We equip excavators of 3 to 10 t for forestry and roadside contractors, who load logs and brushwood with them. We need a hydraulic timber grapple with an endless rotator, mounted rigidly on the excavator's coupler.

1. Volume: 150 a year. Works cost aim: 5,000 euros complete.
2. Opening: 1270 mm nominal, tip to tip. It must also hold brushwood and single stems down to 100 mm.
3. Load: 3000 kg of logs, 200 to 500 mm thick, in closed jaws, also with the grapple tilted level.
4. Mass: 310 kg at most. From coupler pins to lowest tip: 1150 mm at most.
5. Coupler: two 45 mm pins at 220 mm centres, 240 mm between the ears. Keep a 50 mm radius clear round the front pin.
6. Supply: two double-acting circuits of 180 to 300 bar and 30 to 90 l/min, on four G3/8 connections. There is no electric supply.
7. The jaws close within 2.5 s at 30 l/min. The grip stays when the excavator's valve is centred or a hose fails.
8. Turning: endless both ways, at least 1000 N m at 180 bar, and never faster than 45 rpm. A log that catches must be able to force it round without damage.
9. Use: outdoors all year, in mud, bark and rain. Operators rake with the tips and push on the ground. Below the rotator, no hose may lie where branches catch it.
10. Service: pins, hoses and cylinder are changed with hand tools and a hoist. Greasing is by an ordinary gun.
11. A saw is not part of this order. Leave a closed opening for its drain line.

---

**What the work does to the grapple**

Three cases set the sizes:

- **Hanging log.** 3000 kg is 29.4 kN. With bark friction of 0.4, I estimate that the closed jaws ask 95 to 122 kN of one cylinder, and up to 136 kN if one jaw takes all. This needs a test.
- **Tilted level.** A 500 mm log against the frame lies about 0.57 m below the rotator's bearing: 29.4 kN × 0.57 m = 16.8 kN m, or about 17.3 kN m with the grapple's own weight.
- **One jaw against a stump.** The whole closing moment then goes into that jaw.

**Getting two jaws to shut as one**

| Choice | Option | At the brief's limits | Result |
|---|---|---|---|
| Fingers | Two against two, in line | Tips meet and stop; brushwood stays loose | Rejected |
| | One between two | Tips pass each other by more than 500 mm | Chosen |
| Drive | Two cylinders | Second cylinder, lock valve and hose pair; jaws drift apart | Rejected on cost |
| | One cylinder, two crossed bars | Bars keep the jaws in step | Chosen |
| Cylinder | Upright | 381 mm between pins against 184 mm from pivot to frame top: about 200 mm taller, over 1150 mm | Rejected |
| | Lying across the frame | Fits between the left pivot and the right jaw's lever | Chosen |
| Rotator | Hanging type | Its shaft would have to take 17.3 kN m of tilt | Rejected |
| | Worm slewing drive | Self-locking, so a caught log loads its teeth | Rejected |
| | Slewing ring with direct motor | Ring takes the tilt; motor can be forced round | Chosen |

The pivots stand 470 mm apart. The cylinder pushes from the left pivot pin onto a 100 mm lever on the right jaw. The bars run from below the left pivot to above the right one, so the jaws turn opposite ways.

**Why the bore is 90 mm**

| Position | Effective lever | Both jaws, 180 bar | Both jaws, 300 bar |
|---|---|---|---|
| Open | 49 mm | 5.6 kN m | 9.4 kN m |
| Middle | 100 mm | 11.5 kN m | 19 kN m |
| Shut | 66 mm | 7.6 kN m | 12.6 kN m |

A 90 mm bore gives 6362 mm² × 18 MPa = 114 kN at 180 bar, and 191 kN at 300 bar. An 80 mm bore gives 90 kN, below even the easiest log. A 100 mm bore with the same 7.5 mm wall is 115 mm outside, but the bars leave 112 mm between them. The 105 mm barrel passes with 3.5 mm a side.

A double load-holding valve sits on the barrel, so no hose lies between it and the piston. Its shock reliefs open at 350 bar, or 223 kN.

Pushing on the ground must not pass through the cylinder. The open single finger therefore lands its two horns on stops in the frame, while the piston is still 2 mm off its cap.

**Bars and pins that carry the push**

Near shut, with only the single finger loaded, each bar pulls up to 114 kN at 300 bar. Its 46 × 20 mm section carries 124 MPa in tension. The bow of up to 29 mm adds at most 114 kN × 29 mm / 7053 mm³ = 469 MPa. S355 would yield, so the bars are of 450 HB wear plate. How many pulls at the combined 593 MPa their cut edges stand has to be worked out.

The left pivot pin takes the cylinder's push and is 65 mm thick, stepped to 50 mm in the front cheek. The cylinder's base eye is 148 mm wide, so that it pushes close to the cheeks. I estimate 6.7 kN m in the pin, or 250 MPa. The right pin is 50 mm. Doublers make each cheek 24 mm thick at the pivots.

**A short rotator that takes tilt**

The bought four-point ring is rated for a static 35 kN m. Its sixteen inner screws stand on a 175 mm circle: 4 × 17.3 kN m / (16 × 0.175 m) = 25 kN on the worst one.

A 480 cm³ hollow-shaft motor drives the shaft without a reducer: 480 cm³ × 18 MPa / 2π × 0.8 = 1100 N m. Its eight M10 screws hold about 2.8 kN m by friction (8 × 46 kN × 0.1 × 75 mm); six would hold 2.1 kN m, no more than a caught log can ask. A relief valve across the turning lines opens at 220 bar. The motor gives 1340 N m there; a caught log turns it back at 480 cm³ × 22 MPa / 2π = 1680 N m plus friction. Regulators pass 20 l/min to the motor: 41.7 rpm without leakage, about 35 in practice.

The shaft carries only torque and oil. A floating coupling ring in the top plate keeps the slewing ring's tilt away from the swivel seals. Each oil groove lies between two seals, so pressure doesn't push the shaft out.

**What 150 a year allows**

No casting or forging tool pays at this volume and cost aim. Flat pieces are laser cut and welded, round ones turned.

| Pieces | Material | Process and what it asks |
|---|---|---|
| Cheeks, finger plates, bars | Wear steel 450 HB | Laser; pivots reamed or bored afterwards |
| Top plate, doublers, web, lugs, adapter | S355 | Laser; web also bent and rolled; pivots reamed through the finished weldment |
| Head box and covers | S235 | Laser, few bends |
| Pins | 42CrMo4 | Turned, hardened, ground, chromed |
| Barrel, cap, eyes | S355 | Turned; bores honed |
| Piston rod, rotator shaft, motor head | 42CrMo4 | Turned from tempered bar |
| Piston, gland, rotator housing | C45 | Turned |
| Valve block | S355 | Milled; crossings thermally deburred |

Slewing ring, motor, valves, bushes, seals, nuts and fittings are bought. The motor is the exception to catalogue buying: none is this short, so a motor maker must build it to order.

**Hoses, assembly and service**

Four lines enter a valve block behind a steel guard. Jaw oil crosses the swivel and leaves under the top plate. Two hoses inside the frame, bent to about 65 mm radius, follow the barrel's swing.

The jaws, bars and cylinder are pinned together first. The frame is lowered over them, shimmed and pinned. The rotator goes onto its shaft, then the valve block, head box and adapter.

For service the belly guard comes off, the two pivot pins draw out to the rear, and the linkage comes out below, where its own pins can be reached. Service covers open onto the hoses. The twenty flange screws are turned one by one under a key hole in the head.

**Check against the brief**

- **Cost:** not costed. One cylinder, laser-cut plate and no tooling serve it; the special motor works against it. It must be priced against the 5,000 euros, with the motor maker's quote, before release.
- **Opening:** met, 1271 mm measured level at the tips' inner corners; about 1295 mm between the middles of the tips. The inner corners are cut back 3 mm each, as they would otherwise miss by 5 mm.
- **100 mm stem:** met; fully shut, the jaws leave a space of about 95 mm under the cheeks' toothed edge, so a 100 mm stem is clamped. With that edge 10 mm higher the space would be about 104 mm, and the stem would lie loose.
- **3000 kg:** to be tested. The lock valve can hold 223 kN, but at 180 bar the pump can't tighten the worst log; that needs about 215 bar. The bore can stay: as the log is lifted, its weight raises the locked oil to that pressure (136 kN / 6362 mm²), and the shock reliefs open only at 350 bar. Between the tips alone at most about 800 kg hold at 180 bar (2 × 0.4 × 10 kN), and less with the jaws wide open.
- **Tilted level:** ring met, 17.3 of 35 kN m. The adapter plate, doubled by a stiffener, should see about 235 MPa; to be tested.
- **Mass:** met as drawn, 280 of 310 kg; to be added up again with the missing valves and thicker plates.
- **Height:** met, 450 + 590 = 1040 of 1150 mm where the double finger hangs lowest.
- **Coupler:** met; 45 mm pins at 220 mm, 240 mm between the ears, and the flow regulators stay 52 mm from the front pin's axis.
- **Supply:** at 300 bar the wall at the barrel's wider mouth carries 30 MPa × 46 mm / 6.5 mm = 212 MPa, below S355's yield; under the port boss there only 4 mm of it are left, and stress and fatigue at the ports are still to be calculated. The four connections suit: the fittings in the valve block offer the hoses G3/8 ends, as cone ends for 12 mm tube wouldn't take them. 90 l/min runs at 19 m/s in the 10 mm ways, and opening the jaws drives 130 l/min back at 28 m/s. The ways must be widened to suit a worked-out loss; loss and heat are then to be tested.
- **Closing:** met, 1.02 l at 30 l/min takes 2.0 of the 2.5 s.
- **Holding the grip:** met by the valve on the barrel; leakage to be tested.
- **Turning:** speed limit missed. It is 41.7 rpm while the oil drives it, and stays within 45 if the regulators pass no more than 21.6 l/min, which their maker must warrant. But they throttle only the inflow, so a log overhanging on a tilted grapple can run it past 45 rpm. Counterbalance valves between regulators and relief valve must brake it, and the speed is then to be tested. Their cavities, ways and settings have to be worked out; the valve block may grow only downwards, away from the front pin. Past 1680 N m plus friction the log still runs through the relief valve, and 3000 kg reach 1680 N m at 57 mm off the log's middle (1680 N m / 29.4 kN), so the relief valve's path needs a flow limit of 21.6 l/min too. Whether a caught log can then still force the motor round unharmed must be settled first, and the test must cover longer overhangs. Torque is 1100 N m if the motor reaches 80%; to be tested. So is a log forcing it round: at 80% that takes 1680 / 0.8 = 2100 N m, and the motor's eight screws hold 2.8 kN m.
- **Weather, hoses, service:** met by coating, a sealed ring and grease nipples, but not shown for the hoses: they lie between the cheeks, yet the underside is open beside the 116 mm long belly guard. If brushwood reaches them in trials, they need a guard of their own. Wear, hard pushes on the ground and the gun's reach to the nipples inside the frame are to be tested.
- **Saw drain:** met, a covered 18 mm hole. A saw would still need oil ways that this swivel lacks.

The weakest spot is fatigue at the adapter ears' welds. Under hard shaking I estimate 100 to 130 MPa, against about 50 MPa for endless life. A boom is softer than that case, but the first samples must be shaken and their welds inspected. Endless life is missed there. The ears and the plates under them must grow thicker, until the estimate falls below 50 MPa; how thick has to be worked out, and it takes some of the 30 kg left.

**To redraw before release**

The model that follows has neither the counterbalance valves, nor the relief path's flow limit, nor the wider oil ways, nor the thicker ears and plates yet. Its release waits for all four.

design.py (build123d, millimetres) builds the pieces and their assembly, and ends with product, the parts list, where each made piece names the folder of its shop programs. Its other words: bodies: what moves as one, the first standing still; joins: how the copies of a body hold; joints: a tree, each at 0 in the pose drawn; stops: copies that meet at the end of a range; loops: pins that close a linkage; cables: drawn only; order: each copy with the way it comes from, and how far; show: about six seconds of the product at work; stands: false if it is held, hung or bolted down; mounted: what a wall, door or bench holds; part_of: the larger machine; digs: goes into the ground; in_place: wound, tied or threaded where it sits; carries: the load of its use; yearly: how many are made in a year; spec: the ratings, loads, sizes and flows of such a product; drives: what moves each axis; tools: tool points with their payload. Part 1 of 3:

FILE: design.py
"""Timber grapple with three fingers and 1270 mm opening, on a rigid mount with an endless rotator.

From the carrier down: coupler adapter, head box, rotator on its slewing ring, frame, and two jaws that one cylinder
drives and two crossed guide bars keep in step. x runs across the jaws, y along the log.
"""

import math

from build123d import *


def polar(radius, angle):
    return radius * math.cos(math.radians(angle)), radius * math.sin(math.radians(angle))


def circle_of(radius, count, first=0):
    return [polar(radius, first + 360 * k / count) for k in range(count)]


def plus(a, b):
    return a[0] + b[0], a[1] + b[1]


def bearing_of(a, b):
    """The direction from a to b, in degrees."""
    return math.degrees(math.atan2(b[1] - a[1], b[0] - a[0]))


def angle_between(a, b, across):
    """The angle of a triangle between its sides a and b."""
    return math.degrees(math.acos((a * a + b * b - across * across) / (2 * a * b)))


# ---- Fits and threads
PIN_PLAY = 0.08  # off a pin, with room for its chrome
SLIP = 0.06  # off a spigot or a shaft that runs in oil
PRESS = 0.08  # on a wrapped bush, in an H7 seat
CUT_PLAY = 0.4  # in a laser-cut hole that takes a tube or a pilot
LEAD_IN = 1
PITCH = {6: 1, 8: 1.25, 10: 1.5, 12: 1.75, 16: 2}
CLEARANCE = {6: 6.6, 8: 9, 10: 11, 12: 13.5, 16: 17.5}
PORT_D, PORT_PITCH, PORT_CORE, PORT_DEPTH, STUD_LENGTH = 16.66, 1.337, 15.25, 15, 12  # G3/8, ISO 228
NIPPLE_D, NIPPLE_PITCH, NIPPLE_STUD = 8, 1, 5.5  # M8x1, DIN 71412
JAW_WAY, MOTOR_WAY, WAY_RUN_ON = 10, 8, 5  # a drilled way runs on past the one that it meets
SEAL_LEAD_IN = (2, 3)  # on the diameter, and its length: a cone of 18 degrees wherever a sliding seal climbs on
TAP_RUN_OUT = 3  # pitches of core hole under a blind thread
DRILL_POINT = 0.3  # of its diameter
DOWEL = (10, 24)
DOWEL_DEPTH = DOWEL[1] / 2  # it is driven home in the made piece; the bought one's hole is deeper
DIAMOND = (9.9, 2.5, 7)  # a diamond pin's head: diameter, width of its two lands, width across the relief; its hole may lie 0.2 nearer or further
DIAMOND_PRESS = 0.02  # its shank is p6, in an H7 hole

# ---- Linkage, as (x, height above the left pivot)
PIVOT_Z = 574.6  # the finger tips touch the ground
LEFT_PIVOT, RIGHT_PIVOT = (-235, 0), (235, -25)
LEVER, LEVER_ANGLE = 100, 98  # both jaws' levers, and where the right one points
BAR_LENGTH = 467
CYLINDER_SHUT, STROKE = 381, 160  # pin to pin with the open jaws on their stops
PIVOT_SPAN, PIVOT_SLOPE = math.dist(LEFT_PIVOT, RIGHT_PIVOT), bearing_of(LEFT_PIVOT, RIGHT_PIVOT)


def linkage(length):
    """Directions of cylinder, left lever, right lever and guide bars at a length of the cylinder."""
    cylinder = PIVOT_SLOPE + angle_between(length, PIVOT_SPAN, LEVER)
    left = cylinder - angle_between(length, LEVER, BAR_LENGTH)
    eye = plus(LEFT_PIVOT, polar(length, cylinder))
    return cylinder, left, bearing_of(RIGHT_PIVOT, eye) % 360, bearing_of(plus(LEFT_PIVOT, polar(LEVER, left)), eye)


LEVER_EYE = polar(LEVER, LEVER_ANGLE)
LEVER_PIN = plus(RIGHT_PIVOT, LEVER_EYE)
CYLINDER_LENGTH = math.dist(LEFT_PIVOT, LEVER_PIN)
CYLINDER_ANGLE, BAR_EYE_ANGLE, _, BAR_ANGLE = linkage(CYLINDER_LENGTH)
ROD_OUT = CYLINDER_LENGTH - CYLINDER_SHUT
BAR_EYE = polar(LEVER, BAR_EYE_ANGLE)
BAR_PIN = plus(LEFT_PIVOT, BAR_EYE)
OPEN_JAWS, SHUT_JAWS = linkage(CYLINDER_SHUT), linkage(CYLINDER_SHUT + STROKE)
BAR_PIN_TURN = SHUT_JAWS[0] + 90 - (SHUT_JAWS[1] - BAR_EYE_ANGLE)  # its flat faces the barrel when the jaws are shut

# ---- Pins and bushes
MAIN_D, MAIN_SEAT, MAIN_THREAD, MAIN_HEAD, MAIN_FLAT, MAIN_NUT = 50, 55, 40, (62, 10), 26, (58, 14)
ANCHOR_D, ANCHOR_SEAT, ANCHOR_HEAD, ANCHOR_FLAT, ANCHOR_FLOAT = 65, 70, (76, 10), 33, 2  # the left pivot, which takes the cylinder's push
LINK_D, LINK_SEAT, LINK_THREAD, LINK_HEAD, LINK_FLAT, LINK_NUT = 45, 50, 35, (56, 8), 23, (52, 11.3)
PIN_PITCH, PIN_RELIEF, PIN_FLOAT, PIN_PROUD = 1.5, 3, 0.5, 4
MAIN_FLOAT = 0.8  # at each end of the main pin: its nut reaches the shoulder, with the frame's four plates rolled thick
FLANGED_BUSH, BUSH_FLANGE = 30, (65, 2.5)
HUB_BUSH, HUB_OIL_HOLE, MAIN_BUSH, EYE_BUSH = 50, 42, 25, 30
SHIM_T, SHIM_WIDTH, SIDE_PLAY = 2, 10, 0.5  # each pack is made up to 0 to 4 mm, to suit the two weldments
KEEPER = (12, 36, 10)
HOLDER, HOLDER_HOLES, HOLDER_EDGE, HOLDER_PLAY = (25, 80, 6), 50, 15, 0.25  # axle holder DIN 15058
BAR_PIN_BLIND, BAR_PIN_PROUD, BAR_PIN_FLAT, PULL_THREAD = 20, 15, (7, 78, 5), (10, 15)  # flat: from the axis, length, corner radius
SPACER_D, SPACER_WALL, SPACER_WINDOW, SPACER_SCREW_Y, SPACER_THREAD = 54, 4, 84, 48.5, (6, 10)

# ---- Frame
CHEEK_T, FRAME_HALF, NOSE_R = 12, 150, 45
CHEEK_Y = FRAME_HALF + CHEEK_T
TOP_CORNER, TOP_UNDER, TOP_T, TOP_HALF, TOP_BULGE = (153, 182), 167, 17, 145, 207
LEFT_FOOT, RIGHT_FOOT = (-247, 42), (235, 18)  # where the sloping edges meet the noses
ARCH_R, ARCH_TOP, TEETH, TOOTH_PITCH, TOOTH_H = 570, -102, 13, 2.2, 8  # low enough to clamp a 100 mm stem; pitch in degrees of the arch
NOTCH = (66, 21)
COVER_Z, COVER_R, COVER_HALF, COVER_END_R, COVER_T, COVER_LAP = 64, 180, 61, 34, 3, 20
COVER_SCREWS = [(-110, 0), (110, 0), (0, 51), (0, -51)]
OPTION_D, OPTION_HOLES, OPTION_SLOT, OPTION_SCREW = 12, [(-145, 148), (145, 148), (-180, 104), (199, 38)], ((159, 87), 28, -55), (-125, 114)
DOUBLER_T, DOUBLER_TAIL, DOUBLER_TIP, DOUBLER_DROOP = 12, 116, 10, 5
DOUBLER_Y = CHEEK_Y + DOUBLER_T
WALL_T, WALL_LENGTH, HORN_SLOT_STRIP, HORN_PLAY, LEFT_ARCH, RIGHT_ARCH = 8, 95, 19, 3, 28, (134, 45)
BELLY_X, BELLY_Z, BELLY_T, BELLY_LENGTH, BELLY_PLAY = 36, -88, 8, 116, 2  # clear of the guide bars and the shut jaws
LEDGE_T, LEDGE_WIDTH, LEDGE_HOLES = 12, 36, [(-40, 0), (40, 0)]
LEDGE_Y = FRAME_HALF - LEDGE_WIDTH / 2
STOP_T, STOP_AT, STOP_ROOT, STOP_TIP = 20, 16, 70, 25  # its middle lies so far up the horn
BELLY_HOLES = [(x, side * LEDGE_Y) for side in (-1, 1) for x, _ in LEDGE_HOLES]

# ---- Jaws: corners as (x, z, radius) from the jaw's pivot
FINGER_T, SINGLE_IN, DOUBLE_T, DOUBLE_IN = 25, 77, 20, 117
SINGLE_OUT = SINGLE_IN + FINGER_T
SINGLE_FINGER = [(-18, 106, 5), (-14, 174, 4), (-36, 174, 22), (-51, 125, 90), (-55, 48, 150), (-104, -95, 330), (-106, -290, 480),
                 (-15, -490, 370), (122, -578, 10), (137, -558, 8), (40, -428, 380), (4, -265, 290), (92, 5, 80), (45, 85, 50), (8, 84, 10), (-3, 102, 8)]
DOUBLE_FINGER = [(11, 85), (11, 122, 3), (40, 88, 45), (47, 25, 150), (88, -110, 330), (92, -300, 380), (-2, -484, 290), (-138, -551, 10),
                 (-153, -531, 8), (-36, -440, 250), (26, -265, 260), (-68, -40, 120), (-58, 62, 30), (-14, 80)]
WEB_T, WEB = 8, [(-51, -15), (-72, -38, 28), (-86, -120, 28), (-78, -345, 420), (58, -508)]
RIB_T, RIB = 8, [(-40, -58, 12), (54, -58, 12), (80, -210, 300), (56, -350, 280), (-2, -448, 6), (-16, -438, 6), (42, -275, 270)]
HUB_D, TUBE_D, TUBE_NIPPLE_Y, HUB_IN = 86, 76, 25, SINGLE_IN - 2
HUB_OUT = FRAME_HALF - SHIM_T - SIDE_PLAY - BUSH_FLANGE[1]
HUB_NIPPLE = HUB_OUT - HUB_IN - HUB_OIL_HOLE
LUG_T, LUG_IN, LUG_RADII, PIN_WAY_R = 20, SINGLE_IN, (38, 54, 44), 29
LUG_OUT = LUG_IN + LUG_T
BRACE_AT, BRACE_D, BRACE_WALL = (24, -125), 60.3, 6
BAR_T, BAR_EYE_R, BAR_WIDTH, BAR_BOWS, BAR_KNEE, BAR_OIL_HOLES = 20, 39, 46, (29, 20), 95, (208, 70)  # bows and oil holes: left, right
BAR_IN = SINGLE_IN - 1 - BAR_T
EYE_HALF = BAR_IN - 1  # of the rod eye, which spaces the bars

# ---- Cylinder: places along it count from the base eye
BORE, BARREL_D, ROD_D = 90, 105, 50
BASE_EYE_HALF = HUB_IN - 1  # wide, so that the cylinder pushes on the anchor pin close to the cheeks
CAP_AT, CAP_FLANGE, CAP_SPIGOT, CAP_NOSE, WELD_BEVEL = 31, 20, 12, (66, 12), 5
PISTON_LENGTH, PISTON_PLAY, PISTON_THREAD, PISTON_SEAT = 40, 0.6, (30, 2, 29), 32
PISTON_RESERVE = 2  # to the cap, when the open jaws meet their stops
PISTON_SEAL, GUIDE_BAND = (74.5, 6.3), (1.5, 8)  # groove diameter and width; band thickness and width
GLAND_NOSE, GLAND_SEAT, GLAND_THREAD, GLAND_FLANGE = (76, 13), 13, (96, 2, 22), 8
ROD_SEAL, WIPER, WIPER_LIP, ROD_EYE_D, THREAD_RELIEF = (60, 8), (58, 5), (55.5, 8), 70, 4  # ISO 5597; ISO 6195 A
MOUTH_D = BORE + SEAL_LEAD_IN[0]  # the rod-end port opens into this wider mouth, where its edge can't touch the piston seal
BARREL_AT = CAP_AT + CAP_FLANGE
PISTON_AT = BARREL_AT + CAP_SPIGOT + CAP_NOSE[1] + PISTON_RESERVE
GLAND_AT = PISTON_AT + PISTON_LENGTH + STROKE
GLAND_IN = GLAND_NOSE[1] + GLAND_SEAT + GLAND_THREAD[2]
GLAND_LENGTH, BARREL_LENGTH = GLAND_IN + GLAND_FLANGE, GLAND_AT + GLAND_IN - BARREL_AT
ROD_LENGTH = CYLINDER_SHUT - PISTON_AT
PISTON_BANDS, PISTON_O_RING, SET_SCREW = (4, 28), 33.5, (6, 20)  # from the piston's back
GLAND_BANDS, GLAND_SEAL, GLAND_WIPER, GLAND_O_RING = (4, 16), 32, 48.5, 17  # from the gland's nose
SPANNER_HOLE, PISTON_HOLES, GLAND_HOLES = (6, 6), circle_of(30, 2), circle_of(40, 4, 45)
BARREL_PORTS, BOSS_D, BOSS_SEAT, BOSS_H = (71, GLAND_AT + 8), 28, 50, 15
BANJO_D, BANJO_H, HOSE_END, HOSE_D, FERRULE = 26, 20, 48, 15, (19, 28)
HOSE_BEND, HOSE_DROOP, HOSE_SPLAY, ELBOW, ELBOW_TURN = 65, 32, 8, (24, 60), 20  # a compact 3/8 hose's least radius; the elbow's two legs
LOCK_VALVE, LOCK_VALVE_AT = (36, 70, 70), 175
PIPE_X = BOSS_SEAT + BOSS_H + BANJO_H / 2

# ---- Rotator: heights count from the frame's top
ROTATOR_Z = PIVOT_Z + TOP_UNDER + TOP_T
RING_D, RING_BORE, RING_H, RING_STEP, RACE_D, RACE_GAP, BALL_D = 300, 145, 44, 6, 213, 2, 19  # four-point slewing ring, 145 series
FLANGE_R, RING_R, STACK_R = 135, 87.5, 101
FLANGE_HOLES, RING_HOLES, STACK_HOLES = circle_of(FLANGE_R, 20, 9), circle_of(RING_R, 16), circle_of(STACK_R, 16, 180 / 16)
RING_DOWELS, ADAPTER_HOLES = circle_of(FLANGE_R, 2, 90), [polar(STACK_R, 90 + 36 * k) for k in range(-4, 5)]
COUPLING, COUPLING_R, COUPLING_T, COUPLING_FLOAT = 130, 16, 12, 1  # an Oldham ring: it slides along x in the top plate, and the shaft along y in it
FOOT_D, FOOT_AF, COLLAR, NECK_D, NECK_END, CIRCLIP = 96, 70, (110, 6), 65, -25, (62, 75, 2.5)  # circlip DIN 471: groove, outside, thickness
JOURNAL_D, JOURNAL_SEAT, JOURNAL_BUSH, DRIVE_AF, DRIVE_D, DRIVE_Z, DRIVE_PLAY = 70, 75, 25, 60, 68, 94, 0.3
ROTATOR_D, HOUSING_Z, HOUSING_SPIGOT, FLOOR_Z, JOINT_Z, REGISTER = 236, RING_H + RING_STEP, 8, 77, 90, (182, 4)
HEAD_TOP, PILOT = 167, (100, 22)
MOTOR_D, MOTOR_Z, MOTOR_TOP, DRIVE_HUB_D = 172, FLOOR_Z + 1, 126, 88
MOTOR_BOSS = (120, 8)  # thickens its lower end plate, which nothing backs against the oil
MOTOR_FOOT, MOTOR_R = MOTOR_Z - MOTOR_BOSS[1], 75
BUSH_TOP = FLOOR_Z - MOTOR_BOSS[1]
MOTOR_HOLES, MOTOR_DOWEL, MOTOR_BORE, MOTOR_THREAD = circle_of(MOTOR_R, 8, 22.5), (MOTOR_R, 0), (17, 11), 16
SWIVEL_D, SWIVEL_PLAY, SWIVEL_SEAL, SWIVEL_BAND, SHAFT_END, SWIVEL_TOP = 50, 0.3, (57.5, 3.2), 171.6, 183, 185
SWIVEL_SEALS, OIL_GROOVE = (129.2, 147.6, 166), (60, 10.4)  # a seal on each side of each groove: the oil doesn't push on the shaft's end
SHAFT_WAY_D, SHAFT_WAYS = 14, [(0, -14), (0, 14)]  # shut, open
LOW_PORT_Z, HIGH_PORT_Z, VENT = 140, 158.4, 3
JAW_PORTS, MOTOR_PORTS = [(-15, HIGH_PORT_Z), (15, LOW_PORT_Z)], [(-42, LOW_PORT_Z), (42, LOW_PORT_Z)]
MOTOR_FEEDS = [(x, -abs(x)) for x, _ in MOTOR_PORTS]
FLAT_Y, FLAT_Z, BLOCK_SCREWS = -105, 118, [(x, z) for x in (-28.5, 28.5) for z in (127, 158)]
COUNTERBORE, STACK_BORE, STACK_THREAD, RING_THREAD, ADAPTER_THREAD, BLOCK_THREAD = (20, 13), (20, 15), 18, 17, 24, 15
GREASE_ANGLE, GREASE_Z, GREASE_R, GREASE_WAY = 225, 68, 100, 4
BLOCK, BLOCK_ROWS, BLOCK_STEP = (112, 73, 118), (61, 48), (33, 36)  # ports and step leave a radius of 50 round the front pin to the carrier's eye
FACE_SEALS = {JAW_WAY: (15.4, 1.5), MOTOR_WAY: (13.4, 1.5)}
RELIEF_Z, RELIEF_THREAD, RELIEF_STEPS = 201, (19.05, 1.588, 12), [(17.5, 18.3), (12.7, 28), (12.5, 29)]  # SAE 08 two-way cavity, 3/4-16 UNF
RELIEF_CONES = [(20.6, 19.3, 0, 2.5), (14, 12.7, 18.3, 20.1)]  # seat of the O-ring to ISO 11926, and lead-in for the nose's seal: two diameters, two depths

# ---- Head box and adapter: heights count from the frame's top
BOX_T, BOX_HALF, BOX_FRONT, BOX_REAR, BOX_BOTTOM, FRONT_WALL_Y, FRONT_WALL_T = 6, 135, -135, 145, RING_H + 2, -125, 8
LID_T, LID_LIP, LID_SCREWS = 8, 3, [(x, y) for x in (-104, 104) for y in (-96, 124)]  # the box hangs under the adapter plate
BOX_IN, BOX_FRONT_IN, LID_Z = BOX_HALF - BOX_T, FRONT_WALL_Y + FRONT_WALL_T, HEAD_TOP - LID_T
KEY_WAY_D, KEY_WAY_ANGLE = 22, 45  # a long key reaches each flange screw that is turned under it
NOSE_HALF, NOSE_FRONT, NOSE_TOP, NOSE_BOTTOM, NOSE_LIP, NOSE_BEND = 70, -218, 152, 9, 30, 8
PANEL_T, BLOCK_NOTCH = 3, (BLOCK[0] + 6, FLAT_Y + 3)
SIDE_COVER, SIDE_WINDOW, SIDE_SCREWS = ((0, 96), 228, 92), ((-20, 95), 90, 66), [(-82, 90), (42, 90), (97, 116), (97, 94)]
FRONT_COVER, FRONT_LOBE, FRONT_WINDOW = ((0, 88), 124, 72), (70, 45), ((0, 80), 80, 56)
FRONT_SCREWS = [(x, z) for x in (-54, 54) for z in (62, 112)]
PORT_COVER, PORT_HOLE = ((-103, 74), 44, 46), 18
PORT_SCREWS = [(x, z) for x in (-116, -90) for z in (59, 89)]
GREASE_BLOCK, GREASE_BLOCK_AT, GREASE_HOSE = (26, 22, 44), (-112, 101), 4
GREASE_OUTLET, GREASE_THREAD = 34, 7.5
ADAPTER_Z, ADAPTER_T, ADAPTER_HALF, ADAPTER_FRONT, ADAPTER_REAR = HEAD_TOP, 15, 141, -140, 170
EAR_Z, EAR_T, EAR_IN, EAR_MID, EAR_FOOT, EAR_R, EAR_SADDLE = ADAPTER_Z + ADAPTER_T, 15, 120, 20, 132, 35, 14
STIFFENER_T, STIFFENER_BORE, STIFFENER_DRAIN = 15, PILOT[0] + 12, (15, 108)  # on the adapter plate, from ear to ear; the drain's width and angle
SCREW_Z = EAR_Z + STIFFENER_T
EAR_WINDOW = [(-58, 14, 6), (58, 14, 6), (0, 76, 8)]
COUPLER_D, COUPLER_SPAN, COUPLER_H, EAR_BOSS, PIN_CAP, CAP_THREAD = 45, 220, 84, (64, 20), (54, 5), (12, 24)  # pin-on coupler, 45 mm pins
LOCK_SCREW, LOCK_SCREW_AT = (10, 16), 12  # from above through each boss into the pin, which it keeps from turning
COUPLER_HALF = EAR_IN + EAR_T + EAR_BOSS[1] + PIN_FLOAT  # the caps clamp on the pin, not on the ears
GUARD_T, GUARD_IN, GUARD_REAR, GUARD_COVER_T = 12, 81, -120, 4
GUARD_FACE = [(-181, 279), (-200, 194, 8), (-183, 172)]  # (y, z) of the cover's inside
GUARD_POST = [(-156, 305, 5), (-174, 305, 5)]  # the sides stand out above the cover
GUARD_SCREWS, GUARD_THREAD = (16, 64), 12  # down the cover's face
SOCKET_WAY = 31  # to the relief cartridge

UP, DOWN = (Align.CENTER, Align.CENTER, Align.MIN), (Align.CENTER, Align.CENTER, Align.MAX)


# ---------------------------------------------------------------- Sketch and hole helpers

def corner(before, point, after):
    """Start, middle and end of the arc that rounds a corner (x, y, radius)."""
    at = Vector(*point[:2])
    if len(point) < 3:
        return at, at, at
    a, b = (Vector(*before[:2]) - at).normalized(), (Vector(*after[:2]) - at).normalized()
    half, radius = math.acos(a.dot(b)) / 2, point[2]
    return at + a * (radius / math.tan(half)), at + (a + b).normalized() * (radius / math.sin(half) - radius), at + b * (radius / math.tan(half))


def outline(points):
    """A face through the points; a third number rounds that corner."""
    corners = [corner(points[k - 1], point, points[(k + 1) % len(points)]) for k, point in enumerate(points)]
    edges = []
    for (_, _, last), (start, middle, end) in zip(corners[-1:] + corners, corners):
        edges.append(Edge.make_line(last, start))
        if start != end:
            edges.append(Edge.make_three_point_arc(start, middle, end))
    face = Face(Wire(edges))
    return face if face.normal_at().Z > 0 else -face


def strip(path, thickness):
    """The section of a bent plate: path is the outside of its bends, which all turn left."""
    lefts = [Vector(a[1] - b[1], b[0] - a[0]).normalized() for a, b in zip(path, path[1:])]
    inside = []
    for point, a, b in zip(path, lefts[:1] + lefts, lefts + lefts[-1:]):
        at = Vector(*point[:2]) + (a + b) * (thickness / (1 + a.dot(b)))
        inside.append((at.X, at.Y, *(radius - thickness for radius in point[2:])))
    return outline(path + inside[::-1])


def half_section(points):
    """Half of a turned piece's section from (diameter, z); a third number chamfers that corner."""
    flat, corners = [Vector(d / 2, 0, z) for d, z, *_ in points], []
    for k, (at, point) in enumerate(zip(flat, points)):
        ways = (flat[k - 1] - at, flat[(k + 1) % len(flat)] - at)
        corners += [at + way.normalized() * point[2] for way in ways] if len(point) > 2 else [at]
    return Face(Wire.make_polygon(corners))


def sleeve(bore, outside, length, lead_in=LEAD_IN, edge=0.5):
    return half_section([(bore, 0, lead_in), (outside, 0, edge), (outside, length, edge), (bore, length, lead_in)])


def groove(face_d, root_d, z, width):
    """The four corners of a groove, in the way z rises."""
    return [(face_d, z), (root_d, z), (root_d, z + width), (face_d, z + width)]


def oval(inset=0):
    """The service cover's outline, or the window's that lies inside it."""
    with BuildSketch() as sketch:
        with Locations((0, COVER_HALF - COVER_R)):
            Circle(COVER_R - inset)
        with Locations((0, COVER_R - COVER_HALF)):
            Circle(COVER_R - inset, mode=Mode.INTERSECT)
        fillet(sketch.vertices().filter_by(lambda v: abs(v.Y) < 0.01), COVER_END_R - inset)
    return sketch.sketch


def panel(size, radius):
    at, width, height = size
    return outline([(at[0] + x * width / 2, at[1] + y * height / 2, radius) for x, y in ((-1, -1), (1, -1), (1, 1), (-1, 1))])


def nearest(shapes, *points):
    return [shapes.sort_by_distance((*point, 0))[0] for point in points]


def facing(point, way):
    """A place on a face whose z points out of it."""
    return Location(Plane(origin=point, z_dir=way))


def holes(points, d):
    with Locations(*points):
        Circle(d / 2, mode=Mode.SUBTRACT)


def drill(places, d, depth):
    with Locations(*places):
        Cylinder(d / 2, depth, align=DOWN, mode=Mode.SUBTRACT)


def tap(places, d, depth, pitch=None):
    pitch = pitch or PITCH[d]
    drill(places, d, depth)
    drill(places, d - pitch, depth + TAP_RUN_OUT * pitch)


def hexagon(across_flats, z, height, mode=Mode.ADD):
    flats = Wire.make_polygon([(*point, z) for point in circle_of(across_flats / math.sqrt(3), 6)])
    extrude(Face(flats), height, dir=(0, 0, 1), mode=mode)


def at_height(points, z, way=1):
    return [facing((*point, z), (0, 0, way)) for point in points]


# ---------------------------------------------------------------- Frame

def arch(radius, angle):
    return plus((0, ARCH_TOP - ARCH_R), polar(radius, 90 + angle))


def make_cheek(left_bore=MAIN_D):
    teeth = [arch(ARCH_R - TOOTH_H * (k % 2), (TEETH - k) * TOOTH_PITCH / 2) for k in range(2 * TEETH + 1)]
    (x, z), seat = TOP_CORNER, TOP_HALF + 0.5
    with BuildPart() as part:
        with BuildSketch():
            add(outline([(-x, z), LEFT_FOOT, plus(LEFT_PIVOT, polar(NOSE_R - 1, 210)), (-232, -94, 90), (-160, -121, 20), *((*tooth, 1.5) for tooth in teeth),
                         (160, -124, 20), (215, -104, 70), plus(RIGHT_PIVOT, polar(NOSE_R - 1, -45)), RIGHT_FOOT, (x, z),
                         (seat, z), (seat, TOP_UNDER), (-seat, TOP_UNDER), (-seat, z)]))
            with Locations(LEFT_PIVOT, RIGHT_PIVOT):
                Circle(NOSE_R)
            add(panel(((0, TOP_UNDER), NOTCH[0], 2 * NOTCH[1]), 6), mode=Mode.SUBTRACT)
            with Locations((0, COVER_Z)):
                add(oval(COVER_LAP), mode=Mode.SUBTRACT)
            with Locations(OPTION_SLOT[0]):
                SlotOverall(OPTION_SLOT[1], OPTION_D, rotation=OPTION_SLOT[2], mode=Mode.SUBTRACT)
            holes([LEFT_PIVOT], left_bore)
            holes([RIGHT_PIVOT], MAIN_D)
            holes(OPTION_HOLES, OPTION_D)
            holes([OPTION_SCREW], 10)
            holes([plus((0, COVER_Z), screw) for screw in COVER_SCREWS], 8)
        extrude(amount=CHEEK_T)
    return part.part


def make_rear_cheek():
    """The anchor pin goes in through it"""
    return make_cheek(ANCHOR_D)


def make_pivot_doubler(bore=MAIN_D):
    flank = polar(NOSE_R, 62)
    with BuildPart() as part:
        with BuildSketch():
            add(outline([flank, (flank[0], -flank[1]), (66, -19, 150), (DOUBLER_TAIL, -DOUBLER_TIP, 6), (DOUBLER_TAIL, DOUBLER_TIP, 6), (66, 19, 150)]))
            Circle(NOSE_R)
            holes([(0, 0)], bore)
        extrude(amount=DOUBLER_T)
    return part.part


def make_anchor_doubler():
    return make_pivot_doubler(ANCHOR_D)


COUPLING_POCKET = ((0, 0), COUPLING + 2 * COUPLING_FLOAT, COUPLING)
NECK_HOLE = NECK_D + 2 * COUPLING_FLOAT + 1


def make_top_plate():
    """Carries the slewing ring; the pocket in its middle takes the coupling ring"""
    with BuildPart() as part:
        with BuildSketch():
            with BuildLine():
                for side in (-1, 1):
                    ThreePointArc((-TOP_HALF, side * CHEEK_Y), (0, side * TOP_BULGE), (TOP_HALF, side * CHEEK_Y))
                    Line((side * TOP_HALF, -CHEEK_Y), (side * TOP_HALF, CHEEK_Y))
            make_face()
            holes([(0, 0)], NECK_HOLE)
            holes(FLANGE_HOLES, 12)
        extrude(amount=TOP_T)
        with BuildSketch(Plane.XY.offset(TOP_T)):
            add(panel(COUPLING_POCKET, COUPLING_R - 2))
        extrude(amount=-COUPLING_T, mode=Mode.SUBTRACT)
        drill(at_height(RING_DOWELS, TOP_T), DOWEL[0], DOWEL_DEPTH)
    return part.part


def make_jaw_stop():
    """A horn of the open single finger lands on it, so that a push on the ground doesn't pass through the cylinder"""
    reach = FRAME_HALF - SINGLE_IN
    with BuildPart() as part:
        extrude(outline([(0, 0), (STOP_ROOT, 0), (STOP_ROOT, 12, 10), (STOP_TIP, reach, 10), (0, reach)]), STOP_T)
    return part.part


def make_left_wall():
    """The horns of the single finger swing through its two slots."""
    slot_in, slot_out, slot_top = SINGLE_IN - HORN_PLAY, SINGLE_OUT + HORN_PLAY, -HORN_SLOT_STRIP
    half = [(FRAME_HALF, 0), (FRAME_HALF, -WALL_LENGTH), (slot_out, -WALL_LENGTH, 6), (slot_out, slot_top, 4), (slot_in, slot_top, 4), (slot_in, -WALL_LENGTH, 6),
            (40, -WALL_LENGTH, 12), (22, LEFT_ARCH - WALL_LENGTH, 20)]
    with BuildPart() as part:
        extrude(outline(half + [(-x, *rest) for x, *rest in half[::-1]]), WALL_T)
    return part.part


def make_right_wall():
    """Its arch clears the lever lugs and the rod eye"""
    span, rise = RIGHT_ARCH
    with BuildPart() as part:
        with BuildSketch():
            with BuildLine():
                Polyline((span, -WALL_LENGTH), (FRAME_HALF, -WALL_LENGTH), (FRAME_HALF, 0), (-FRAME_HALF, 0), (-FRAME_HALF, -WALL_LENGTH), (-span, -WALL_LENGTH))
                ThreePointArc((-span, -WALL_LENGTH), (0, rise - WALL_LENGTH), (span, -WALL_LENGTH))
            make_face()
        extrude(amount=WALL_T)
    return part.part


def make_belly_guard():
    """Keeps the logs off the cylinder, and comes off to let the linkage out"""
    with BuildPart() as part:
        with BuildSketch():
            add(panel(((0, 0), BELLY_LENGTH, 2 * (FRAME_HALF - BELLY_PLAY)), 8))
            holes(BELLY_HOLES, CLEARANCE[10])
        extrude(amount=BELLY_T)
    return part.part


def make_guard_ledge():
    with BuildPart() as part:
        with BuildSketch():
            Rectangle(BELLY_LENGTH, LEDGE_WIDTH)
            holes(LEDGE_HOLES, 10)
        extrude(amount=LEDGE_T)
    return part.part


def make_service_cover():
    with BuildPart() as part:
        with BuildSketch():
            add(oval())
            holes(COVER_SCREWS, CLEARANCE[8])
        extrude(amount=COVER_T)
    return part.part


def make_pin_keeper():
    with BuildPart() as part:
        extrude(panel(((0, 0), *KEEPER[:2]), 2), KEEPER[2])
    return part.part


# ---------------------------------------------------------------- Pins

def headed_pin(journals, head, flat, thread, end):
    """Journals as (diameter, up to); the flat of the head lies against a keeper."""
    feet = [0, *(to for _, to in journals)]
    steps = [point for (d, to), foot in zip(journals, feet) for point in ((d - PIN_PLAY, foot), (d - PIN_PLAY, to, LEAD_IN))]
    with BuildPart() as part:
        revolve(half_section([(0, -head[1]), (head[0], -head[1], 1.5), (head[0], 0), *steps, (thread, feet[-1]), (thread, end, 2), (0, end)]), Axis.Z)
        for seat, z in zip([*(d - PIN_PLAY for d, _ in journals), thread], feet):  # round reliefs
            with Locations((0, 0, z + PIN_RELIEF / 2)):
                Torus(seat / 2, PIN_RELIEF / 2, mode=Mode.SUBTRACT)
        with Locations((flat, 0, 0)):
            Box(head[0], head[0], head[1], align=(Align.MIN, Align.CENTER, Align.MAX), mode=Mode.SUBTRACT)
    return part.part


MAIN_SHOULDER, LINK_SHOULDER, ANCHOR_GRIP = 2 * (DOUBLER_Y + MAIN_FLOAT), 2 * LUG_OUT + PIN_FLOAT, 2 * DOUBLER_Y + ANCHOR_FLOAT
MAIN_PIN = ([(MAIN_D, MAIN_SHOULDER)], MAIN_HEAD, MAIN_FLAT, MAIN_THREAD, MAIN_SHOULDER + MAIN_NUT[1] + PIN_PROUD)
LEVER_PIN_SIZES = ([(LINK_D, LINK_SHOULDER)], LINK_HEAD, LINK_FLAT, LINK_THREAD, LINK_SHOULDER + LINK_NUT[1] + PIN_PROUD)
ANCHOR_PIN = ([(ANCHOR_D, ANCHOR_GRIP - CHEEK_T - DOUBLER_T), (MAIN_D, ANCHOR_GRIP - 1)], ANCHOR_HEAD, ANCHOR_FLAT, MAIN_THREAD, ANCHOR_GRIP + MAIN_NUT[1] + PIN_PROUD)


def make_main_pin():
    """The nut seats on its shoulder."""
    return headed_pin(*MAIN_PIN)


def make_anchor_pin():
    """The nut draws its step against the front cheek. At 300 bar it bears 6.7 kN m, or 250 MPa."""
    return headed_pin(*ANCHOR_PIN)


def make_lever_pin():
    return headed_pin(*LEVER_PIN_SIZES)


BAR_PIN_GRIP = SINGLE_OUT + SINGLE_IN + BAR_PIN_BLIND - PIN_FLOAT
SPACER_TAP = facing((-LINK_D / 2, 0, SINGLE_OUT - SPACER_SCREW_Y), (-1, 0, 0))


def make_bar_pin():
    """The bars bear close to its ends; the flat between them passes the barrel as the jaws shut."""
    journal, (flat, length, radius) = LINK_D - PIN_PLAY, BAR_PIN_FLAT
    with BuildPart() as part:
        revolve(half_section([(0, -BAR_PIN_PROUD), (journal, -BAR_PIN_PROUD, LEAD_IN), (journal, BAR_PIN_GRIP, LEAD_IN), (0, BAR_PIN_GRIP)]), Axis.Z)
        with BuildSketch(Plane.XZ):
            add(panel(((flat + LINK_D / 2, SINGLE_OUT), LINK_D, length), radius))
        extrude(amount=LINK_D, both=True, mode=Mode.SUBTRACT)
        with Locations((HOLDER_PLAY - HOLDER_EDGE, 0, HOLDER_PLAY)):
            Box(LINK_D, LINK_D, HOLDER[2] + 2 * HOLDER_PLAY, align=(Align.MAX, Align.CENTER, Align.MAX), mode=Mode.SUBTRACT)
        tap(at_height([(0, 0)], -BAR_PIN_PROUD, -1), *PULL_THREAD)
        tap([SPACER_TAP], *SPACER_THREAD)
    return part.part


SPACER_HOLE = facing((-SPACER_D / 2, 0, -SPACER_SCREW_Y), (-1, 0, 0))


def make_bar_spacer():
    """Keeps the guide bars apart, and off the barrel; a screw holds its window over the pin's flat."""
    with BuildPart() as part:
        with BuildSketch():
            Circle(SPACER_D / 2)
            holes([(0, 0)], SPACER_D - 2 * SPACER_WALL)
        extrude(amount=EYE_HALF, both=True)
        with BuildSketch(Plane.XZ):
            add(panel(((BAR_PIN_FLAT[0] + SPACER_D / 2, 0), SPACER_D, SPACER_WINDOW), BAR_PIN_FLAT[2]))
        extrude(amount=SPACER_D, both=True, mode=Mode.SUBTRACT)
        drill([SPACER_HOLE], CLEARANCE[6], SPACER_D / 2)
    return part.part


HOLDER_SCREWS = [(-HOLDER_EDGE - HOLDER[0] / 2, side * HOLDER_HOLES / 2) for side in (-1, 1)]
HOLDER_TAPS = [plus(BAR_EYE, plus(polar(x, BAR_PIN_TURN), polar(y, BAR_PIN_TURN + 90))) for x, y in HOLDER_SCREWS]


def make_axle_holder():
    with BuildPart() as part:
        with BuildSketch():
            add(panel(((HOLDER_SCREWS[0][0], 0), *HOLDER[:2]), 3))
            holes(HOLDER_SCREWS, CLEARANCE[10])
        extrude(amount=HOLDER[2])
    return part.part


# ---------------------------------------------------------------- Jaws and guide bars

def make_front_finger_plate():
    with BuildPart() as part:
        with BuildSketch():
            add(outline(SINGLE_FINGER))
            holes([(0, 0)], HUB_D + CUT_PLAY)
        extrude(amount=FINGER_T)
        drill(at_height([BAR_EYE], 0, -1), LINK_D, BAR_PIN_BLIND)  # blind and flat-bottomed, on the inner face
    return part.part


def make_rear_finger_plate():
    with BuildPart() as part:
        with BuildSketch():
            add(outline(SINGLE_FINGER))
            holes([(0, 0)], HUB_D + CUT_PLAY)
            holes([BAR_EYE], LINK_D)
            holes(HOLDER_TAPS, 10)
        extrude(amount=FINGER_T)
    return part.part


def make_finger_web():
    with BuildPart() as part:
        extrude(strip(WEB, WEB_T), 2 * SINGLE_IN)
    return part.part


def make_finger_hub():
    with BuildPart() as part:
        revolve(sleeve(ANCHOR_SEAT, HUB_D, HUB_OUT - HUB_IN, edge=LEAD_IN), Axis.Z)
        drill([facing((0, HUB_D / 2, HUB_NIPPLE), (0, 1, 0))], NIPPLE_D, HUB_D / 2)
    return part.part


def make_double_finger():
    with BuildPart() as part:
        with BuildSketch():
            add(outline(DOUBLE_FINGER))
            holes([LEVER_EYE], 2 * PIN_WAY_R)  # the lever pin goes in through this bay
            holes([(0, 0)], TUBE_D + CUT_PLAY)
            holes([BRACE_AT], BRACE_D + CUT_PLAY)
        extrude(amount=DOUBLE_T)
    return part.part


def make_finger_rib():
    with BuildPart() as part:
        with BuildSketch():
            add(outline(RIB))
            holes([BRACE_AT], BRACE_D + CUT_PLAY)
        extrude(amount=RIB_T)
    return part.part


def flanks(a, radius_a, b, radius_b):
    """The face between the two outer tangents of two circles."""
    spread = math.degrees(math.acos((radius_a - radius_b) / math.dist(a, b)))
    left, right = bearing_of(a, b) + spread, bearing_of(a, b) - spread
    return outline([plus(a, polar(radius_a, left)), plus(a, polar(radius_a, right)), plus(b, polar(radius_b, right)), plus(b, polar(radius_b, left))])


def make_lever_lug():
    eye_r, hub_r, brace_r = LUG_RADII
    with BuildPart() as part:
        with BuildSketch():
            add(flanks((0, 0), hub_r, LEVER_EYE, eye_r))
            add(flanks((0, 0), hub_r, BRACE_AT, brace_r))
            for centre, radius in zip((LEVER_EYE, (0, 0), BRACE_AT), LUG_RADII):
                with Locations(centre):
                    Circle(radius)
            holes([LEVER_EYE], LINK_D)
            holes([(0, 0)], TUBE_D + CUT_PLAY)
            holes([BRACE_AT], BRACE_D + CUT_PLAY)
        extrude(amount=LUG_T)
    return part.part


TUBE_NIPPLES = [facing((TUBE_D / 2, 0, HUB_OUT + side * TUBE_NIPPLE_Y), (1, 0, 0)) for side in (-1, 1)]


def make_pivot_tube():
    with BuildPart() as part:
        revolve(sleeve(MAIN_SEAT, TUBE_D, 2 * HUB_OUT, edge=LEAD_IN), Axis.Z)
        drill(TUBE_NIPPLES, NIPPLE_D, TUBE_D / 2)
    return part.part


def make_finger_brace():
    """Like the pivot tube it passes through lugs and fingers, and stands out far enough for a full fillet"""
    with BuildPart() as part:
        with BuildSketch():
            Circle(BRACE_D / 2)
            holes([(0, 0)], BRACE_D - 2 * BRACE_WALL)
        extrude(amount=2 * HUB_OUT)
    return part.part


BAR_ENDS = [(0, 0), (BAR_LENGTH, 0)]
BAR_TOOLING, BAR_TOOLING_D = [(BAR_LENGTH / 2 + side * 70, side * 10) for side in (-1, 1)], 6.6  # hold the bar while it is bored
BAR_NIPPLES = [facing((*plus(end, polar(BAR_EYE_R, turn)), BAR_T / 2), (*polar(1, turn), 0)) for end, turn in zip(BAR_ENDS, BAR_OIL_HOLES)]


def make_guide_bar():
    """An S that passes under the left hubs and over the right tube."""
    half, (left, right) = BAR_WIDTH / 2, BAR_BOWS
    lower = [(0, -half - 4), (BAR_KNEE, -half - left, 200), (BAR_LENGTH - BAR_KNEE, right - half, 170), (BAR_LENGTH, -half - 4)]
    upper = [(BAR_LENGTH, half + 4), (BAR_LENGTH - BAR_KNEE, half + right, 250), (BAR_KNEE, half - left, 150), (0, half + 4)]
    with BuildPart() as part:
        with BuildSketch() as sketch:
            add(outline(lower + upper))
            with Locations(*BAR_ENDS):
                Circle(BAR_EYE_R)
            fillet(nearest(sketch.vertices(), (BAR_EYE_R, half), (BAR_EYE_R, -BAR_EYE_R), (BAR_LENGTH - BAR_EYE_R, -half), (BAR_LENGTH - BAR_EYE_R, BAR_EYE_R)), 30)
            holes(BAR_ENDS, LINK_SEAT)
            holes(BAR_TOOLING, BAR_TOOLING_D)
        extrude(amount=BAR_T)
        drill(BAR_NIPPLES, NIPPLE_D, BAR_EYE_R)
    return part.part


# ---------------------------------------------------------------- Cylinder

BASE_NIPPLE = facing((*polar(HUB_D / 2, 110), BASE_EYE_HALF), (*polar(1, 110), 0))


def make_base_eye():
    with BuildPart() as part:
        revolve(sleeve(ANCHOR_SEAT, HUB_D, 2 * BASE_EYE_HALF, edge=LEAD_IN), Axis.Z)
        drill([BASE_NIPPLE], NIPPLE_D, HUB_D / 2)
    return part.part


def make_barrel_cap():
    """Its back is hollowed to sit on the base eye."""
    spigot, top = CAP_FLANGE + CAP_SPIGOT, CAP_FLANGE + CAP_SPIGOT + CAP_NOSE[1]
    with BuildPart() as part:
        revolve(half_section([(0, 0), (BARREL_D, 0, 0.5), (BARREL_D, CAP_FLANGE, WELD_BEVEL), (BORE - 0.2, CAP_FLANGE), (BORE - 0.2, spigot, LEAD_IN),
                              (CAP_NOSE[0], spigot), (CAP_NOSE[0], top, LEAD_IN), (0, top)]), Axis.Z)
        with Locations(facing((0, 0, -CAP_AT), (0, 1, 0))):
            Cylinder(HUB_D / 2, 2 * BARREL_D, mode=Mode.SUBTRACT)
    return part.part


HONED, BARREL_THREAD_Z = GLAND_AT - BARREL_AT, BARREL_LENGTH - GLAND_THREAD[2] + THREAD_RELIEF


def make_barrel():
    thread, (wider, cone), relief = GLAND_THREAD[0], SEAL_LEAD_IN, BARREL_THREAD_Z - THREAD_RELIEF
    ports = [facing((BARREL_D / 2, 0, at - BARREL_AT), (1, 0, 0)) for at in BARREL_PORTS]
    with BuildPart() as part:
        revolve(half_section([(BORE, 0, LEAD_IN), (BARREL_D, 0, WELD_BEVEL), (BARREL_D, BARREL_LENGTH, 0.5), (thread, BARREL_LENGTH, 0.5), (thread, BARREL_THREAD_Z),
                              (thread + 0.4, BARREL_THREAD_Z), (thread + 0.4, relief), (MOUTH_D + wider, relief), (MOUTH_D, relief - cone), (MOUTH_D, HONED + cone), (BORE, HONED)]), Axis.Z)
        drill(ports, BOSS_D + CUT_PLAY, BARREL_D / 2 - BOSS_SEAT)
        drill(ports, JAW_WAY, BARREL_D / 2)
    return part.part


def make_port_boss():
    with BuildPart() as part:
        revolve(half_section([(PORT_D, 0), (BOSS_D, 0, 0.5), (BOSS_D, BOSS_H, 0.5), (PORT_D, BOSS_H)]), Axis.Z)
    return part.part


SET_SCREW_HOLE = facing((0, BORE / 2 - GUIDE_BAND[0], PISTON_BANDS[0] + GUIDE_BAND[1] / 2), (0, 1, 0))
SET_SCREW_WALL = (BORE - PISTON_THREAD[0]) / 2 - GUIDE_BAND[0]


def make_piston():
    """A set screw under the rear guide band locks it on the rod's thread."""
    d, (band_t, band_w), (thread, _, thread_length) = BORE - PISTON_PLAY, GUIDE_BAND, PISTON_THREAD
    with BuildPart() as part:
        revolve(half_section([(thread, 0), (d, 0, 0.5), *groove(d, BORE - 2 * band_t, PISTON_BANDS[0], band_w),
                              *groove(d, PISTON_SEAL[0], (PISTON_LENGTH - PISTON_SEAL[1]) / 2, PISTON_SEAL[1]), *groove(d, BORE - 2 * band_t, PISTON_BANDS[1], band_w),
                              (d, PISTON_LENGTH, 0.5), (PISTON_SEAT, PISTON_LENGTH, LEAD_IN), *groove(PISTON_SEAT, PISTON_SEAT + 4, PISTON_O_RING, 3.4)[::-1],
                              (PISTON_SEAT, thread_length), (thread, thread_length)]), Axis.Z)
        drill(at_height(PISTON_HOLES, 0, -1), *SPANNER_HOLE)
        drill([SET_SCREW_HOLE], SET_SCREW[0], SET_SCREW_WALL + 2)
    return part.part


def make_gland():
    """Screwed home against the barrel's end, with thread-locking compound."""
    (nose_d, nose), (thread, _, _), (band_t, band_w) = GLAND_NOSE, GLAND_THREAD, GUIDE_BAND
    seat, bore, start = MOUTH_D - SLIP, ROD_D + PISTON_PLAY, nose + GLAND_SEAT
    inside = [*groove(bore, ROD_D + 2 * band_t, GLAND_BANDS[0], band_w), *groove(bore, ROD_D + 2 * band_t, GLAND_BANDS[1], band_w),
              *groove(bore, ROD_SEAL[0], GLAND_SEAL, ROD_SEAL[1]), *groove(bore, WIPER[0], GLAND_WIPER, WIPER[1])[:3], (WIPER_LIP[0], GLAND_WIPER + WIPER[1])]
    with BuildPart() as part:
        revolve(half_section([(bore, 0, 0.5), (nose_d, 0, LEAD_IN), (nose_d, nose), (seat, nose, LEAD_IN), *groove(seat, MOUTH_D - 4.8, GLAND_O_RING, 4), (seat, start + THREAD_RELIEF),
                              (thread, start + THREAD_RELIEF, 1.5), *groove(thread, thread - 3, GLAND_IN - THREAD_RELIEF, THREAD_RELIEF)[:3], (BARREL_D, GLAND_IN),
                              (BARREL_D, GLAND_LENGTH, LEAD_IN), (WIPER_LIP[0], GLAND_LENGTH, 0.5), *inside[::-1]]), Axis.Z)
        drill(at_height(GLAND_HOLES, GLAND_LENGTH), *SPANNER_HOLE)
    return part.part


ROD_END = ROD_LENGTH - 20


def make_piston_rod():
    """Its end is hollowed to sit on the rod eye."""
    (thread, _, thread_length), d, seat = PISTON_THREAD, ROD_D - PIN_PLAY, PISTON_SEAT - SLIP
    with BuildPart() as part:
        revolve(half_section([(0, 1), (thread, 1, 1.5), *groove(thread, thread - 3, thread_length - 2, THREAD_RELIEF)[:3], (seat, thread_length + 2, LEAD_IN), (seat, PISTON_LENGTH),
                              (d - SEAL_LEAD_IN[0], PISTON_LENGTH), (d, PISTON_LENGTH + SEAL_LEAD_IN[1]), (d, ROD_END), (0, ROD_END)]), Axis.Z)
        with Locations(facing((0, 0, ROD_LENGTH), (0, 1, 0))):
            Cylinder(ROD_EYE_D / 2, 2 * ROD_D, mode=Mode.SUBTRACT)
    return part.part


EYE_NIPPLE = facing((ROD_EYE_D / 2, 0, EYE_HALF), (1, 0, 0))


def make_rod_eye():
    with BuildPart() as part:
        revolve(sleeve(LINK_SEAT, ROD_EYE_D, 2 * EYE_HALF, edge=LEAD_IN), Axis.Z)
        drill([EYE_NIPPLE], NIPPLE_D, ROD_EYE_D / 2)
    return part.part

# ---------------------------------------------------------------- Rotator

SHAFT_INLETS = [facing((0, side * SWIVEL_D / 2, z), (0, side, 0)) for side, (_, z) in zip((-1, 1), JAW_PORTS)]
CIRCLIP_Z = -TOP_T - PIN_FLOAT - CIRCLIP[2]


def make_rotator_shaft():
    """Carries only the motor's torque and the jaws' oil: a bush and a guide band centre it in housing and head, and its foot floats in the frame.

    Shutting oil runs down the front way from the upper ring groove, opening oil down the rear way from the lower one.
    """
    journal, end, collar_top, (smaller, cone) = JOURNAL_D - SLIP, SWIVEL_D - SLIP, PIN_FLOAT + COLLAR[1], SEAL_LEAD_IN
    ports = at_height(SHAFT_WAYS, NECK_END, -1)
    with BuildPart() as part:
        revolve(half_section([(0, NECK_END), (NECK_D, NECK_END, 0.5), *groove(NECK_D, CIRCLIP[0], CIRCLIP_Z - 0.15, CIRCLIP[2] + 0.15), (NECK_D, -COUPLING_T),
                              (FOOT_D, -COUPLING_T, LEAD_IN), (FOOT_D, PIN_FLOAT), (COLLAR[0], PIN_FLOAT, 0.5), (COLLAR[0], collar_top, LEAD_IN), (journal, collar_top),
                              (journal, DRIVE_Z - cone), (DRIVE_D, DRIVE_Z), (DRIVE_D, MOTOR_TOP - 2, LEAD_IN), (end, MOTOR_TOP - 2),
                              (end, SHAFT_END - cone), (end - smaller, SHAFT_END), (0, SHAFT_END)]), Axis.Z)
        with BuildSketch(Plane.XY.offset(DRIVE_Z)):
            Circle(JOURNAL_D / 2)
            RegularPolygon(DRIVE_AF / 2, 6, major_radius=False, mode=Mode.SUBTRACT)
        extrude(amount=MOTOR_TOP - DRIVE_Z, mode=Mode.SUBTRACT)
        with BuildSketch(Plane.XY.offset(PIN_FLOAT)):
            Circle(COLLAR[0] / 2)
            Rectangle(FOOT_AF, COLLAR[0], mode=Mode.SUBTRACT)
        extrude(amount=NECK_END, mode=Mode.SUBTRACT)
        drill(ports, PORT_D, PORT_DEPTH)
        drill(ports, PORT_CORE, PORT_DEPTH + TAP_RUN_OUT * PORT_PITCH)
        for port, (_, z) in zip(ports, JAW_PORTS):
            drill([port], SHAFT_WAY_D, z + WAY_RUN_ON - NECK_END)
            with Locations((port.position.X, port.position.Y, z + WAY_RUN_ON)):
                Cone(SHAFT_WAY_D / 2, 0, DRILL_POINT * SHAFT_WAY_D, align=UP, mode=Mode.SUBTRACT)
        drill(SHAFT_INLETS, JAW_WAY, SWIVEL_D / 2 - SHAFT_WAYS[1][1])
    return part.part


def make_coupling_ring():
    """Passes the torque to the frame, and keeps the slewing ring's play and tilt from the swivel; it is packed with grease."""
    with BuildPart() as part:
        with BuildSketch():
            add(panel(((0, 0), COUPLING, COUPLING - DRIVE_PLAY), COUPLING_R))
            add(panel(((0, 0), FOOT_AF + DRIVE_PLAY, FOOT_D + 2 * COUPLING_FLOAT), 10), mode=Mode.SUBTRACT)
        extrude(amount=COUPLING_T)
    return part.part


GREASE_PORT = facing((*polar(ROTATOR_D / 2, GREASE_ANGLE), GREASE_Z), (*polar(1, GREASE_ANGLE), 0))
GREASE_DROP = facing((*polar(GREASE_R, GREASE_ANGLE), HOUSING_Z), (0, 0, -1))
GREASE_DRILLINGS = [(GREASE_PORT, GREASE_WAY, ROTATOR_D / 2 - GREASE_R + 2), (GREASE_DROP, GREASE_WAY, GREASE_Z - HOUSING_Z + 2)]


def make_rotator_housing():
    """Stands on the slewing ring's inner ring, and guides the shaft's lower end."""
    spigot, bottom, room, recess = RING_BORE - SLIP, HOUSING_Z - HOUSING_SPIGOT, MOTOR_D + 2, JOINT_Z - REGISTER[1] - 1
    with BuildPart() as part:
        revolve(half_section([(JOURNAL_SEAT, bottom, LEAD_IN), (spigot, bottom, LEAD_IN), (spigot, HOUSING_Z), (ROTATOR_D, HOUSING_Z, LEAD_IN), (ROTATOR_D, JOINT_Z, LEAD_IN),
                              (REGISTER[0], JOINT_Z, 0.5), (REGISTER[0], recess), (room, recess), (room, FLOOR_Z),
                              (MOTOR_BOSS[0] + 2, FLOOR_Z, LEAD_IN), (MOTOR_BOSS[0] + 2, BUSH_TOP), (JOURNAL_SEAT, BUSH_TOP, LEAD_IN)]), Axis.Z)
        drill(at_height(STACK_HOLES, JOINT_Z), CLEARANCE[12], JOINT_Z - HOUSING_Z)
        drill(at_height(STACK_HOLES, HOUSING_Z, -1), *STACK_BORE)
        tap(at_height(RING_HOLES, HOUSING_Z, -1), 12, RING_THREAD)
        tap([GREASE_PORT], NIPPLE_D, GREASE_THREAD, NIPPLE_PITCH)
        for place, d, depth in GREASE_DRILLINGS:
            drill([place], d, depth)
    return part.part


def on_flat(points):
    return [facing((x, FLAT_Y, z), (0, -1, 0)) for x, z in points]


JAW_WAY_DEPTH = -FLAT_Y - 14
HEAD_VENT = facing((0, PILOT[0] / 2, SWIVEL_TOP - VENT / 2 - 0.5), (0, 1, 0))  # keeps the room over the shaft free of pressure


def make_motor_head():
    """Its spigot centres it in the housing. The motor is flanged under it, centred by the recess and clocked by one pin, and the swivel's bore clears the shaft."""
    pilot, pilot_top, bore, spigot, bottom = PILOT[0] - CUT_PLAY, HEAD_TOP + PILOT[1], SWIVEL_D + SWIVEL_PLAY, REGISTER[0] - SLIP, JOINT_Z - REGISTER[1]
    grooves = sorted([(z, *SWIVEL_SEAL) for z in SWIVEL_SEALS] + [(z - OIL_GROOVE[1] / 2, *OIL_GROOVE) for _, z in JAW_PORTS]
                     + [(SWIVEL_BAND, SWIVEL_D + 2 * GUIDE_BAND[0], GUIDE_BAND[1])])
    swivel = [point for z, d, width in grooves for point in groove(bore, d, z, width)]
    with BuildPart() as part:
        revolve(half_section([(MOTOR_D, bottom, 0.5), (spigot, bottom, 0.5), (spigot, JOINT_Z), (ROTATOR_D, JOINT_Z, LEAD_IN), (ROTATOR_D, HEAD_TOP, LEAD_IN), (pilot, HEAD_TOP),
                              (pilot, pilot_top, LEAD_IN), (0, pilot_top), (0, SWIVEL_TOP), (bore, SWIVEL_TOP), *swivel[::-1], (bore, MOTOR_TOP, 0.5), (MOTOR_D, MOTOR_TOP)]), Axis.Z)
        with Locations((0, FLAT_Y, FLAT_Z)):
            Box(ROTATOR_D, ROTATOR_D, HEAD_TOP, align=(Align.CENTER, Align.MAX, Align.MIN), mode=Mode.SUBTRACT)
        tap(at_height(STACK_HOLES, JOINT_Z, -1), 12, STACK_THREAD)
        tap(at_height(ADAPTER_HOLES, HEAD_TOP), 16, ADAPTER_THREAD)
        tap(at_height(MOTOR_HOLES, MOTOR_TOP, -1), 10, MOTOR_THREAD)
        tap(on_flat(BLOCK_SCREWS), 8, BLOCK_THREAD)
        drill(at_height([MOTOR_DOWEL], MOTOR_TOP, -1), DOWEL[0], DOWEL_DEPTH)
        drill(on_flat(JAW_PORTS), JAW_WAY, JAW_WAY_DEPTH)
        drill([HEAD_VENT], VENT, PILOT[0] / 2)
        for port, feed in zip(MOTOR_PORTS, MOTOR_FEEDS):
            drill(on_flat([port]), MOTOR_WAY, feed[1] - FLAT_Y + WAY_RUN_ON)
            drill(at_height([feed], MOTOR_TOP, -1), MOTOR_WAY - 1, LOW_PORT_Z + WAY_RUN_ON - MOTOR_TOP)
    return part.part


BLOCK_WAYS = [(x, -row, z - FLAT_Z, d) for ports, row, d in zip((JAW_PORTS, MOTOR_PORTS), BLOCK_ROWS, (JAW_WAY, MOTOR_WAY)) for x, z in ports]  # shut, open, turn left, turn right
RELIEF_PORT = facing((BLOCK[0] / 2, -BLOCK_ROWS[1], RELIEF_Z - FLAT_Z), (1, 0, 0))
RELIEF_WAY = BLOCK[0] / 2 - MOTOR_PORTS[0][0]


def make_valve_block():
    """Takes the carrier's four lines down to the motor head; the relief cartridge lies between the turning pair.

    No tool reaches the crossings of its ways: thermal deburring and flushing come before the zinc.
    """
    with BuildPart() as part:
        Box(*BLOCK, align=(Align.CENTER, Align.MAX, Align.MIN))
        with Locations((0, 0, BLOCK[2])):
            Box(BLOCK[0], *BLOCK_STEP, align=(Align.CENTER, Align.MAX, Align.MAX), mode=Mode.SUBTRACT)
        for x, y, z, d in BLOCK_WAYS:
            face, top = [facing((x, 0, z), (0, 1, 0))], at_height([(x, y)], BLOCK[2])
            drill(face, *FACE_SEALS[d])
            drill(face, d, -y)
            drill(top, d + 1, BLOCK[2] - z + WAY_RUN_ON)
            drill(top, PORT_D, PORT_DEPTH)
            drill(top, PORT_CORE, PORT_DEPTH + TAP_RUN_OUT * PORT_PITCH)
        drill([facing((x, 0, z - FLAT_Z), (0, 1, 0)) for x, z in BLOCK_SCREWS], CLEARANCE[8], BLOCK[1])
        for d, depth in (RELIEF_THREAD[::2], *RELIEF_STEPS, (MOTOR_WAY, RELIEF_WAY)):
            drill([RELIEF_PORT], d, depth)
        for wide, narrow, start, end in RELIEF_CONES:
            with Locations(RELIEF_PORT * Pos(0, 0, -end)):
                Cone(narrow / 2, wide / 2, end - start, align=UP, mode=Mode.SUBTRACT)
    return part.part


# ---------------------------------------------------------------- Head box

def notched(half, front, rear):
    """The outline of a plate over the box, with a bay for the valve block."""
    bay, bay_end = BLOCK_NOTCH[0] / 2, BLOCK_NOTCH[1]
    return outline([(half, front, 6), (half, rear, 6), (-half, rear, 6), (-half, front, 6), (-bay, front, 3), (-bay, bay_end, 3), (bay, bay_end, 3), (bay, front, 3)])
